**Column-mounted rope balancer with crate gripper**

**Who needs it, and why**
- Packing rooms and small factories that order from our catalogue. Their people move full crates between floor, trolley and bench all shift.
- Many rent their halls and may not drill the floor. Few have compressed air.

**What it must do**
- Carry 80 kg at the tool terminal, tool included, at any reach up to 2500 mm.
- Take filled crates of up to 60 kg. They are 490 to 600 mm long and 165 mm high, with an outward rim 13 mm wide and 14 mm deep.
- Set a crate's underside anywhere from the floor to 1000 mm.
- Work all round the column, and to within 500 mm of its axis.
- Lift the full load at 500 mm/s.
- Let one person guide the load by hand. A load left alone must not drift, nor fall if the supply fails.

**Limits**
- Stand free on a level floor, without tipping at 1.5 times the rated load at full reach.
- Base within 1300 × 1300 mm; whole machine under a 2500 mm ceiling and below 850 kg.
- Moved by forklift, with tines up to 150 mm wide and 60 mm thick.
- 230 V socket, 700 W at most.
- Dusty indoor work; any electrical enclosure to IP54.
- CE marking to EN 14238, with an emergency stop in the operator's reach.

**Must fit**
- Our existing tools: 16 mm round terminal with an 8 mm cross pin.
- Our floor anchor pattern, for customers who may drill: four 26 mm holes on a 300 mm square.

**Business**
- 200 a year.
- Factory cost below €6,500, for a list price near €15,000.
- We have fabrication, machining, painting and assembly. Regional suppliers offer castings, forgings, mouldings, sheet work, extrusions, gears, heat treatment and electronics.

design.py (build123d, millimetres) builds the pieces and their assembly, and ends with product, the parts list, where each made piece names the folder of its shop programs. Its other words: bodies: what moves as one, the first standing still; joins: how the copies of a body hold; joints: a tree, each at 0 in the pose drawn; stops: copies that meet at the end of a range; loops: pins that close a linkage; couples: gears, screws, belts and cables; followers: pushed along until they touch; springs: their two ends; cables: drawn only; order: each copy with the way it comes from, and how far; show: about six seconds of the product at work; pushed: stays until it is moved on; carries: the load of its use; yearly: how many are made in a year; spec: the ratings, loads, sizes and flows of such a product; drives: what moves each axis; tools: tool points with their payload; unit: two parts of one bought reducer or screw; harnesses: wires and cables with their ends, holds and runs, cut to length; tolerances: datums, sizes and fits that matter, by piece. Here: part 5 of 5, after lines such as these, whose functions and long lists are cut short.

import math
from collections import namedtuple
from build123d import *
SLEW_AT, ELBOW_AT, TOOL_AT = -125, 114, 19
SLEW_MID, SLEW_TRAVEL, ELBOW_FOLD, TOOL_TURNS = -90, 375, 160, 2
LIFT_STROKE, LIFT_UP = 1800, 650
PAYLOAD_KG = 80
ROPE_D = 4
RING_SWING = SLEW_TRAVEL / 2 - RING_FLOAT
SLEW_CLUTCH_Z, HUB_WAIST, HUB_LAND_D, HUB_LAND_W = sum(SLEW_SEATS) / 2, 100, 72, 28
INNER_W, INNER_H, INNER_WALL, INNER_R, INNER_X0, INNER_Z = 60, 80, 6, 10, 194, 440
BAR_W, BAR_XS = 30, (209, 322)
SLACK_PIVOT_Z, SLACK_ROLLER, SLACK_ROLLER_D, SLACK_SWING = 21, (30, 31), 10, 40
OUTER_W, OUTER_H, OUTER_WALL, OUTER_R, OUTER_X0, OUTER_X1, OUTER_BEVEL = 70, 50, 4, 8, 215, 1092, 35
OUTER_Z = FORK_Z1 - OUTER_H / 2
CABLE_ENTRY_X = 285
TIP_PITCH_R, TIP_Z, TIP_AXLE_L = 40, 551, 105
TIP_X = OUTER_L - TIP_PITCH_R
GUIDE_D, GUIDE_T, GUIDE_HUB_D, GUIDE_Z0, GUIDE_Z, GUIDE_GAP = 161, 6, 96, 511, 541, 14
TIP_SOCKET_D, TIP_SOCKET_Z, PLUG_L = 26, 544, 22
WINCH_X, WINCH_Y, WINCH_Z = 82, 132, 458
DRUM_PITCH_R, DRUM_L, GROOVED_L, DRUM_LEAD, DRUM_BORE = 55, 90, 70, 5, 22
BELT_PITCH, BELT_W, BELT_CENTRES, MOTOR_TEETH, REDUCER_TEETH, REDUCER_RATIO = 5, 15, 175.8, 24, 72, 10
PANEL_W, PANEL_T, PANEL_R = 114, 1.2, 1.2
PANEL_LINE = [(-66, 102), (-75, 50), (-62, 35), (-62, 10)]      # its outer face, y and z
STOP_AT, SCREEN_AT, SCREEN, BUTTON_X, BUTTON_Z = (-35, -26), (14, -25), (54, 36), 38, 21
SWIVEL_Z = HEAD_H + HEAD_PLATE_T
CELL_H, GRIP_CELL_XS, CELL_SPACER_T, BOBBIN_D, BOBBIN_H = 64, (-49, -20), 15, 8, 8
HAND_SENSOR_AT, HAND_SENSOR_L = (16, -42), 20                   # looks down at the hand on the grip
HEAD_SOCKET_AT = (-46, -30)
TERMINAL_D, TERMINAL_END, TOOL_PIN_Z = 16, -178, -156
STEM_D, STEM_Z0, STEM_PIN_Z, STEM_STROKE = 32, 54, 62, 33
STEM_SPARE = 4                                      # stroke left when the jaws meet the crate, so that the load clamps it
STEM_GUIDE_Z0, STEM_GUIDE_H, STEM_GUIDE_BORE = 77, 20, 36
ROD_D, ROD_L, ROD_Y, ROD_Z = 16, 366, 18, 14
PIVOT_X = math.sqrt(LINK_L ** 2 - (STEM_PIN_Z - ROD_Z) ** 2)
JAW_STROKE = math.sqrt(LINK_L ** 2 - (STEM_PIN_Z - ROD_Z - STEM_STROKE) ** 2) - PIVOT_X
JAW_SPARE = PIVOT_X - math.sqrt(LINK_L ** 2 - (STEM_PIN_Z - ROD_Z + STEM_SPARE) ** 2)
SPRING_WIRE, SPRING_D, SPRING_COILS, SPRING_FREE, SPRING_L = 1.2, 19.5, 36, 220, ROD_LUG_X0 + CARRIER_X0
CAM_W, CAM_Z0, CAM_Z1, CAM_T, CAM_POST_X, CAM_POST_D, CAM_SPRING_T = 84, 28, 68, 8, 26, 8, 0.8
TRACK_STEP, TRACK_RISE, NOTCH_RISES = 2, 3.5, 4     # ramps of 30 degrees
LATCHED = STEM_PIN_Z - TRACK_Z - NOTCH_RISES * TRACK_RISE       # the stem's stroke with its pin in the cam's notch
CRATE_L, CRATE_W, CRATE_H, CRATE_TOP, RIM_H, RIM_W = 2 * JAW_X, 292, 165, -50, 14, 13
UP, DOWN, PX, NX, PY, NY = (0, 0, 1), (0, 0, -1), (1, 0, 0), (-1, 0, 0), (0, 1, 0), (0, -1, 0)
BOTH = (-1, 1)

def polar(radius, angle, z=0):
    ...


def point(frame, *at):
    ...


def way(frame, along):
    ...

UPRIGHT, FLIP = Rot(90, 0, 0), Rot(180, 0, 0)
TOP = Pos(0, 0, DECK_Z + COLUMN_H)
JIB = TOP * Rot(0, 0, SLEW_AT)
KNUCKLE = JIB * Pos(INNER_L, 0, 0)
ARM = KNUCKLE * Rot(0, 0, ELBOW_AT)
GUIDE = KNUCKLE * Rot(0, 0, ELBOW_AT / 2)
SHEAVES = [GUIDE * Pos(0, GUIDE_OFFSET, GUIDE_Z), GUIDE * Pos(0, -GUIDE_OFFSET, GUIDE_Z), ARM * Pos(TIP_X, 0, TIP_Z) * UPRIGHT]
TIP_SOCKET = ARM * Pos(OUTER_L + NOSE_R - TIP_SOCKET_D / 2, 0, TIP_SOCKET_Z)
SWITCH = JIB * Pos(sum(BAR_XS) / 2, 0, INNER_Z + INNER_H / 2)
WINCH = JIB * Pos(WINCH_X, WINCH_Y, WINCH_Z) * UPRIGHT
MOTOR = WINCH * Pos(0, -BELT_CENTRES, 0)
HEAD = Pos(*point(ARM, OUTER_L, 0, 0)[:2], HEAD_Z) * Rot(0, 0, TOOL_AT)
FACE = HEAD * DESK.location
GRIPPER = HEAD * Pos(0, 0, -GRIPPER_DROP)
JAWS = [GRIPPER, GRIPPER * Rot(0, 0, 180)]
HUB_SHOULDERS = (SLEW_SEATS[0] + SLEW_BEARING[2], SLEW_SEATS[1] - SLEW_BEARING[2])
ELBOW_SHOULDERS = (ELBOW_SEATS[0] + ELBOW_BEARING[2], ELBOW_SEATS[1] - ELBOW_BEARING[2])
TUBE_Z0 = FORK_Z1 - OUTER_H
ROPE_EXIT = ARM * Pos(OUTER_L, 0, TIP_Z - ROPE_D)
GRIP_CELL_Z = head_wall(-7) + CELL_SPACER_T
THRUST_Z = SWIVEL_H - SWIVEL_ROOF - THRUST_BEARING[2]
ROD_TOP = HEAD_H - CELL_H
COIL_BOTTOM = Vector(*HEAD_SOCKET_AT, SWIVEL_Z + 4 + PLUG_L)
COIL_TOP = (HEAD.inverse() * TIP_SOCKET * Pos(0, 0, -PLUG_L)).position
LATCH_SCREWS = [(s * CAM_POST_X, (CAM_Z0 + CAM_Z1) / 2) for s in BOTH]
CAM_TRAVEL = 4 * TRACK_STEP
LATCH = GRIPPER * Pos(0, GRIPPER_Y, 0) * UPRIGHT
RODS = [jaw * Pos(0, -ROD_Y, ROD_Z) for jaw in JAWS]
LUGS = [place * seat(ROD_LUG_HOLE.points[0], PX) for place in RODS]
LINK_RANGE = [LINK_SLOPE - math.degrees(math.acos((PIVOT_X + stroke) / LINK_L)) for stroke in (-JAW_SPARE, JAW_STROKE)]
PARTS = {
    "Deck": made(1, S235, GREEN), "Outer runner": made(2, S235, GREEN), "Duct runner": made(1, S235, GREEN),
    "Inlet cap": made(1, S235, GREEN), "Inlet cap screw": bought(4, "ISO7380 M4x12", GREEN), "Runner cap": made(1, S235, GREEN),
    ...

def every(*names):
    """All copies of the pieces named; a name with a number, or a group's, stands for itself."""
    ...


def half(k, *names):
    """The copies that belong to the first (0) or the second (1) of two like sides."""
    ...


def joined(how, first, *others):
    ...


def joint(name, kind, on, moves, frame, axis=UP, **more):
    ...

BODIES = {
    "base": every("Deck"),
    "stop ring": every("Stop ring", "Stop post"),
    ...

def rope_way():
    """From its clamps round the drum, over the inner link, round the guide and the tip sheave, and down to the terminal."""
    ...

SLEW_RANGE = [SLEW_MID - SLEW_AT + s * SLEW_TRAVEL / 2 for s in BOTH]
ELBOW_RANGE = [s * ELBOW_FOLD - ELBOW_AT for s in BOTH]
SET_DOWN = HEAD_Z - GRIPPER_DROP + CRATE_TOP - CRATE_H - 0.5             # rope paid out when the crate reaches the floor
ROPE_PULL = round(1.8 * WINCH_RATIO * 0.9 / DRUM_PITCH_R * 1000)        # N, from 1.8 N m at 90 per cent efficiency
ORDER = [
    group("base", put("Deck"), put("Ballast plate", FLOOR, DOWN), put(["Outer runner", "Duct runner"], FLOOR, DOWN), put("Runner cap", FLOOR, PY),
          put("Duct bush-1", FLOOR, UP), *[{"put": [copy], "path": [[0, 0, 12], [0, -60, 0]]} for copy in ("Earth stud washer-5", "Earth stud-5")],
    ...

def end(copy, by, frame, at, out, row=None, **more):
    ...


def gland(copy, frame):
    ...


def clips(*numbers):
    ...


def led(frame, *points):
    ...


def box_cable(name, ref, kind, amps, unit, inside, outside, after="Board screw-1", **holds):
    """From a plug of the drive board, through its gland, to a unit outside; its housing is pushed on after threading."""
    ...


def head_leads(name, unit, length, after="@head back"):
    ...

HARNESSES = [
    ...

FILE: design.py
    box_cable("arm", "J5", "6x0.25 screened robot cable", 0.2, end("Tip socket-1", "screw", TIP_SOCKET, polar(TIP_SOCKET_D / 2, 150, 14), polar(1, 150)), 140,
              [490, *led(JIB, (-30, -25, 280), (80, -36, 320), (BAR_XS[0], -20, 342)), "clip2", 168, "clip3", 280, "clip4", 288, "clip5",
               590, *led(KNUCKLE, (-80, 110, 200)), "entry", 1060,
               *led(ARM, (CABLE_ENTRY_X + 6, 0, TUBE_Z0 + 26), (CABLE_ENTRY_X + 40, 0, TUBE_Z0 + 41), (700, 10, OUTER_Z), (OUTER_X1, 22, OUTER_Z), (TIP_X, 26, TIP_Z + 17))],
              "Cheek bolt-10", entry=gland("Link gland-1", ARM * Pos(CABLE_ENTRY_X, 0, TUBE_Z0) * FLIP), **clips(2, 3, 4, 5)),
    head_leads("arm", end("Head socket-1", "lead", HEAD, (*HEAD_SOCKET_AT, SWIVEL_Z - 12), DOWN), 125, "Head plate nut-1"),
    head_leads("stop", end("Stop button-1", "solder", FACE, (*STOP_AT, -24), DOWN, PX, pitch=3.5), 120),
    head_leads("screen", end("Screen-1", "lead", FACE, (SCREEN_AT[0] + 24, SCREEN_AT[1], -PANEL_T - 7), DOWN), 135),
    *[head_leads(name, end(f"Push button-{k + 1}", "solder", HEAD, (s * BUTTON_X, PANEL_LINE[3][0] + 16, BUTTON_Z), PY, PX, pitch=5), 120)
      for k, (name, s) in enumerate(zip(("float", "reset"), BOTH))],
    head_leads("hand", end("Hand sensor-1", "lead", HEAD, (*HAND_SENSOR_AT, HAND_SENSOR_L), UP), 120),
    head_leads("load cell", end("Load cell-1", "lead", HEAD, (25, -4, ROD_TOP + 9), PX), 90, "Head plate nut-1"),
    head_leads("grip cell", end("Grip cell-1", "lead", HEAD, (GRIP_CELL_XS[0] + 6, 0, GRIP_CELL_Z + 10), UP), 100, "Head plate nut-1"),
]

product = {
    "name": "Column-mounted rope balancer 80 kg with crate gripper",
    "yearly": 200,
    "pieces": {name: {**({} if "bought" in part else {"folder": name.lower().replace(" ", "_")}), **{k: v for k, v in part.items() if k != "count"}} for name, part in PARTS.items()},
    "bodies": BODIES,
    "joins": [
        # MIG fillet welds on the painted steel, TIG on the stainless gripper
        *joined("weld", "Deck", "Outer runner", "Duct runner", "Ballast plate"), *joined("weld", "Duct runner", "Runner cap"),
        *joined("weld", "Column", "Foot plate", "Column plate"), *joined("weld", "Arm flange", "Slew spindle"), *joined("weld", "Slew hub", "Cheek"),
        *joined("weld", "Stop ring", "Stop post"), *[[*half(k, "Axle collar", "Sheave guard"), "weld"] for k in (0, 1)],
        *joined("weld", "Inner link", "Cross bar", "Elbow housing"), *joined("weld", "Outer link", "Upper fork", "Gusset", "Hood"),
        *joined("weld", "Fork web", "Upper fork", "Lower fork", "Elbow striker"), *joined("weld", "Gusset", "Fork web", "Lower fork"),
        *[join for k in (0, 1) for join in (*joined("weld", f"Rail-{k + 1}", *half(k, "Carrier", "Rail pad", "Plunger pad")),
                                            [*half(k, "Jaw bar", "Clamp block"), "weld"], [*half(k, "Carrier", "Rod lug"), "weld"],
                                            [*half(k, "Pivot pin", "Carrier"), "press"], [*half(k, "Rod lug", "Lug bush"), "press"],
                                            *joined("weld", f"Jaw-{k + 1}", *half(k, "Lip ramp")), *joined("press", f"End block-{k + 1}", *half(k, "Rod bush")))],
        # seals, plain bushes and pins bring their own oversize, and are drawn at their seats' sizes
        *joined("press", "Arm flange", "Ring dowel"), *joined("press", "Slew spindle", "Slew bearing cone-1"), *joined("press", "Slew hub", "Slew bearing cup", "Slew seal", "Slew grease seal"),
        *joined("press", "Elbow housing", "Elbow bearing cup", "Elbow seal", "Elbow grease seal"), *joined("press", "Duct runner", "Duct bush-1"), *joined("press", "Slew spindle", "Duct bush-2"),
        *joined("press", "Hood", "Keeper pin"), *joined("press", "Tip axle", "Collar pin"), *[[*half(k, "Axle collar", "Collar pin"), "press"] for k in (0, 1)],
        *joined("press", "Guide carrier", "Guide bearing outer"),
        *[[a, b, "press"] for a, b in zip(every("Guide sheave", "Tip sheave"), every("Sheave bearing outer"))],
        *joined("press", "Drum housing", "Housing dowel"), *joined("press", "Bearing plate", "Drum bearing outer"),
        *joined("press", "Drum shaft", "Drum", "Drum bearing inner"),       # the bearing is a push fit, so that its plate comes off
        # the thrust bearing comes apart: each washer is pressed on the bench, with the spindle's head or the housing's roof on the anvil
        *joined("press", "Swivel spindle", "Thrust bearing race"), *joined("press", "Swivel housing", "Thrust bearing seat"),
        # the plugs are pushed in and held by their M12 coupling nuts
        *joined("press", "Tip socket", "Coil plug-1"), *joined("press", "Head socket", "Coil plug-2"),
        *joined("press", "Grip sleeve", "Grip bush"), *joined("press", "Load rod", "Grip key"), *joined("glue", "Grip sleeve", "Grip"), *joined("glue", "Panel", "Screen"),
        *joined("glue", "Control case", "Lid gasket"), *joined("glue", "Head case", "Head gasket"),
        *joined("press", "Stem pin", "Stem"), *joined("press", "Stem guide", "Stem bush"), *joined("linked", "Tool pin", "Split ring"),
    ],
    "joints": [
        joint("slew", "hinge", "base", "jib", TOP * Pos(0, 0, SLEW_CLUTCH_Z), range=SLEW_RANGE, holds_by=every("Slew pad", "Slew spindle")),
        joint("stop ring", "hinge", "base", "stop ring", TOP, range=[SLEW_MID - SLEW_AT + s * RING_SWING for s in BOTH]),
        # at full load and fold the rope tries to straighten the elbow with 24 N m; its clutch holds 37 as set, and still 24 after 0.9 mm of wear
        joint("elbow", "hinge", "jib", "arm", KNUCKLE * Pos(0, 0, INNER_Z), range=ELBOW_RANGE, holds_by=every("Elbow pad", "Brake sleeve")),
        joint("guide swivel", "hinge", "arm", "guide", GUIDE * Pos(0, 0, GUIDE_Z0)),
        joint("left sheave", "hinge", "guide", "left sheave", SHEAVES[0]),
        joint("right sheave", "hinge", "guide", "right sheave", SHEAVES[1]),
        joint("tip sheave", "hinge", "arm", "tip sheave", SHEAVES[2]),
        joint("slack lever", "hinge", "jib", "slack lever", SWITCH * Pos(0, 0, SLACK_PIVOT_Z), NY, range=[0, SLACK_SWING], holds_by="load"),
        joint("motor", "hinge", "jib", "rotor", MOTOR),
        joint("reducer", "hinge", "jib", "input shaft", WINCH),
        joint("drum", "hinge", "jib", "drum", WINCH * Pos(0, 0, WINCH_Y)),
        # the winch's whole stroke, limited by the drum encoder; on this column, with this gripper, the floor ends it at 1200
        joint("lift", "cord", "arm", "rope end", ROPE_EXIT, DOWN, range=[-LIFT_UP, LIFT_STROKE - LIFT_UP]),
        joint("tool turn", "hinge", "rope end", "head", HEAD * Pos(0, 0, SWIVEL_Z + THRUST_Z), range=[-360 * TOOL_TURNS, 360 * TOOL_TURNS]),
        # the load draws the jaws shut on the crate; the latch holds them open on every second lift
        joint("grip", "slide", "head", "gripper", GRIPPER * Pos(0, 0, STEM_GUIDE_Z0), range=[-STEM_SPARE, STEM_STROKE], holds_by="load"),
        joint("latch", "slide", "gripper", "latch", LATCH * Pos(0, LATCH_SCREWS[0][1], CAM_T / 2), PX, range=[-CAM_TRAVEL, CAM_TRAVEL], holds_by=["Latch spring-1", "Latch cam-1"]),
        *[j for side, jaw, slide in zip(("right", "left"), JAWS, RODS) for j in (
            joint(f"{side} link", "hinge", "head", f"{side} link", jaw * Pos(0, 0, STEM_PIN_Z), NY, range=LINK_RANGE),
            joint(f"{side} jaw", "slide", "gripper", f"{side} jaw", slide, PX, range=[-JAW_SPARE, JAW_STROKE]))],
        # the crate lies on the jaws' lips, and stays behind when the open gripper is lifted
        joint("crate", "slide", "gripper", "crate", GRIPPER * Pos(0, 0, CRATE_TOP), DOWN, range=[0, 320], loose=True, after={"grip": LATCHED, "latch": TRACK_STEP}),
    ],
    "stops": [
        *[{"joint": "slew", "at": at, "between": every("Stop ring", "Ring dowel")} for at in SLEW_RANGE],
        *[{"joint": "elbow", "at": at, "between": [buffer, "Elbow striker-1"]} for at, buffer in zip(ELBOW_RANGE, every("Buffer"))],
        {"joint": "grip", "at": STEM_STROKE, "between": ["Carrier-1", "End block-1"]},
        {"joint": "grip", "at": -STEM_SPARE, "between": every("Stem", "Stem guide")},
    ],
    "followers": [{"joint": "stop ring", "between": every("Stop post", "Slew buffer"), "pushed": True},
                  {"joint": "latch", "between": every("Latch cam", "Stem pin"), "pushed": True}],
    "loops": [{"between": [f"{side} link", f"{side} jaw"], "at": point(jaw, PIVOT_X, 0, ROD_Z), "axis": way(jaw, NY)} for side, jaw in zip(("right", "left"), JAWS)],
    "couples": [
        {"follows": "drum", "drive": "lift", "ratio": -math.degrees(1 / DRUM_PITCH_R), "cable": True},
        {"follows": "reducer", "drive": "drum", "ratio": REDUCER_RATIO, "between": every("Reducer input", "Reducer output"), "unit": True},
        {"follows": "motor", "drive": "reducer", "between": every("Motor pulley", "Reducer pulley"), "belt": "Belt-1"},
        # the rope pulls the guide to the bisector of the links, and changes to the right sheave when the elbow folds the other way
        {"follows": "guide swivel", "drive": "elbow", "ratio": -0.5, "cable": True},
    ],
    # the coiled cable stretches like a spring, but carries no load
    "springs": [{"copy": "Coiled cable-1", "from": ["arm", point(HEAD, *COIL_TOP)], "to": ["head", point(HEAD, *COIL_BOTTOM)]},
                *[{"copy": copy, "from": [f"{near} jaw", point(lug, 0, 0, 0)], "to": [f"{far} jaw", point(lug, 0, 0, -SPRING_L)]}
                  for copy, lug, near, far in zip(every("Jaw spring"), LUGS, ("right", "left"), ("left", "right"))]],
    "cables": [{"d": ROPE_D, "finish": "zinc steel", "through": rope_way()}],
    "harnesses": HARNESSES,
    # the motor could lift at 600; the controller holds it to 500, which keeps the machine under 700 W
    "drives": [{"joint": "lift", "by": every("Motor", "Motor shaft"), "rated": ROPE_PULL, "peak": round(1.4 * ROPE_PULL), "speed": 500, "brake": True}],
    # the 80 kg include the gripper, so the jaws carry 70 at most; both are given the whole rating
    "tools": [{"on": "Load rod-1", "at": point(HEAD, 0, 0, TERMINAL_END), "payload_kg": PAYLOAD_KG}],

    "carries": [{"on": every("Jaw"), "newtons": round(9.81 * PAYLOAD_KG)}],
    "tolerances": {
        **{name: {"general": "ISO 2768-mK", "features": [{"at": [0, 0, z], "size": "JS7", "ra": 0.8} for z in zs]} for name, zs in (
            ("Slew hub", (HUB_SHOULDERS[0] - 5, HUB_SHOULDERS[1] + 5)), ("Elbow housing", (ELBOW_SHOULDERS[0] - 5, ELBOW_SHOULDERS[1] + 5)), ("Guide carrier", (GUIDE_Z0 + 5,)))},
        "together": [["Drum housing", "Side plate"], ["Drum housing", "Bearing plate"]],
    },
    "order": ORDER,
    "show": [
        {"move": {"lift": -350}, "seconds": 1},
        {"move": {"slew": 80, "elbow": -60, "tool turn": -20}, "seconds": 2},
        {"move": {"lift": SET_DOWN}, "seconds": 2},
        {"move": {"lift": SET_DOWN + STEM_STROKE, "grip": STEM_STROKE}, "seconds": 0.5},
        {"move": {"lift": SET_DOWN + LATCHED, "grip": LATCHED}, "seconds": 0.3},
        {"move": {"lift": SET_DOWN + LATCHED - 250, "crate": 250}, "seconds": 0.8},
        {"move": {"lift": SET_DOWN + LATCHED, "crate": 0}, "seconds": 0.8},
        {"move": {"lift": SET_DOWN + STEM_STROKE, "grip": STEM_STROKE}, "seconds": 0.3},
        {"move": {"lift": SET_DOWN, "grip": 0}, "seconds": 0.5},
        {"move": {"lift": -400}, "seconds": 2},
        {"move": {"slew": 0, "elbow": 0, "tool turn": 0, "lift": 0}, "seconds": 2},
    ],
    # IP54 is the control box's, with sealant under its back plate and resistor, and the mains inlet's, which is set in sealant;
    # the head has sealant under its panel and top plate, but is open round its grip
    "spec": {"grams": 757000, "volts": 230, "watts": 700, "ip": 54},
}
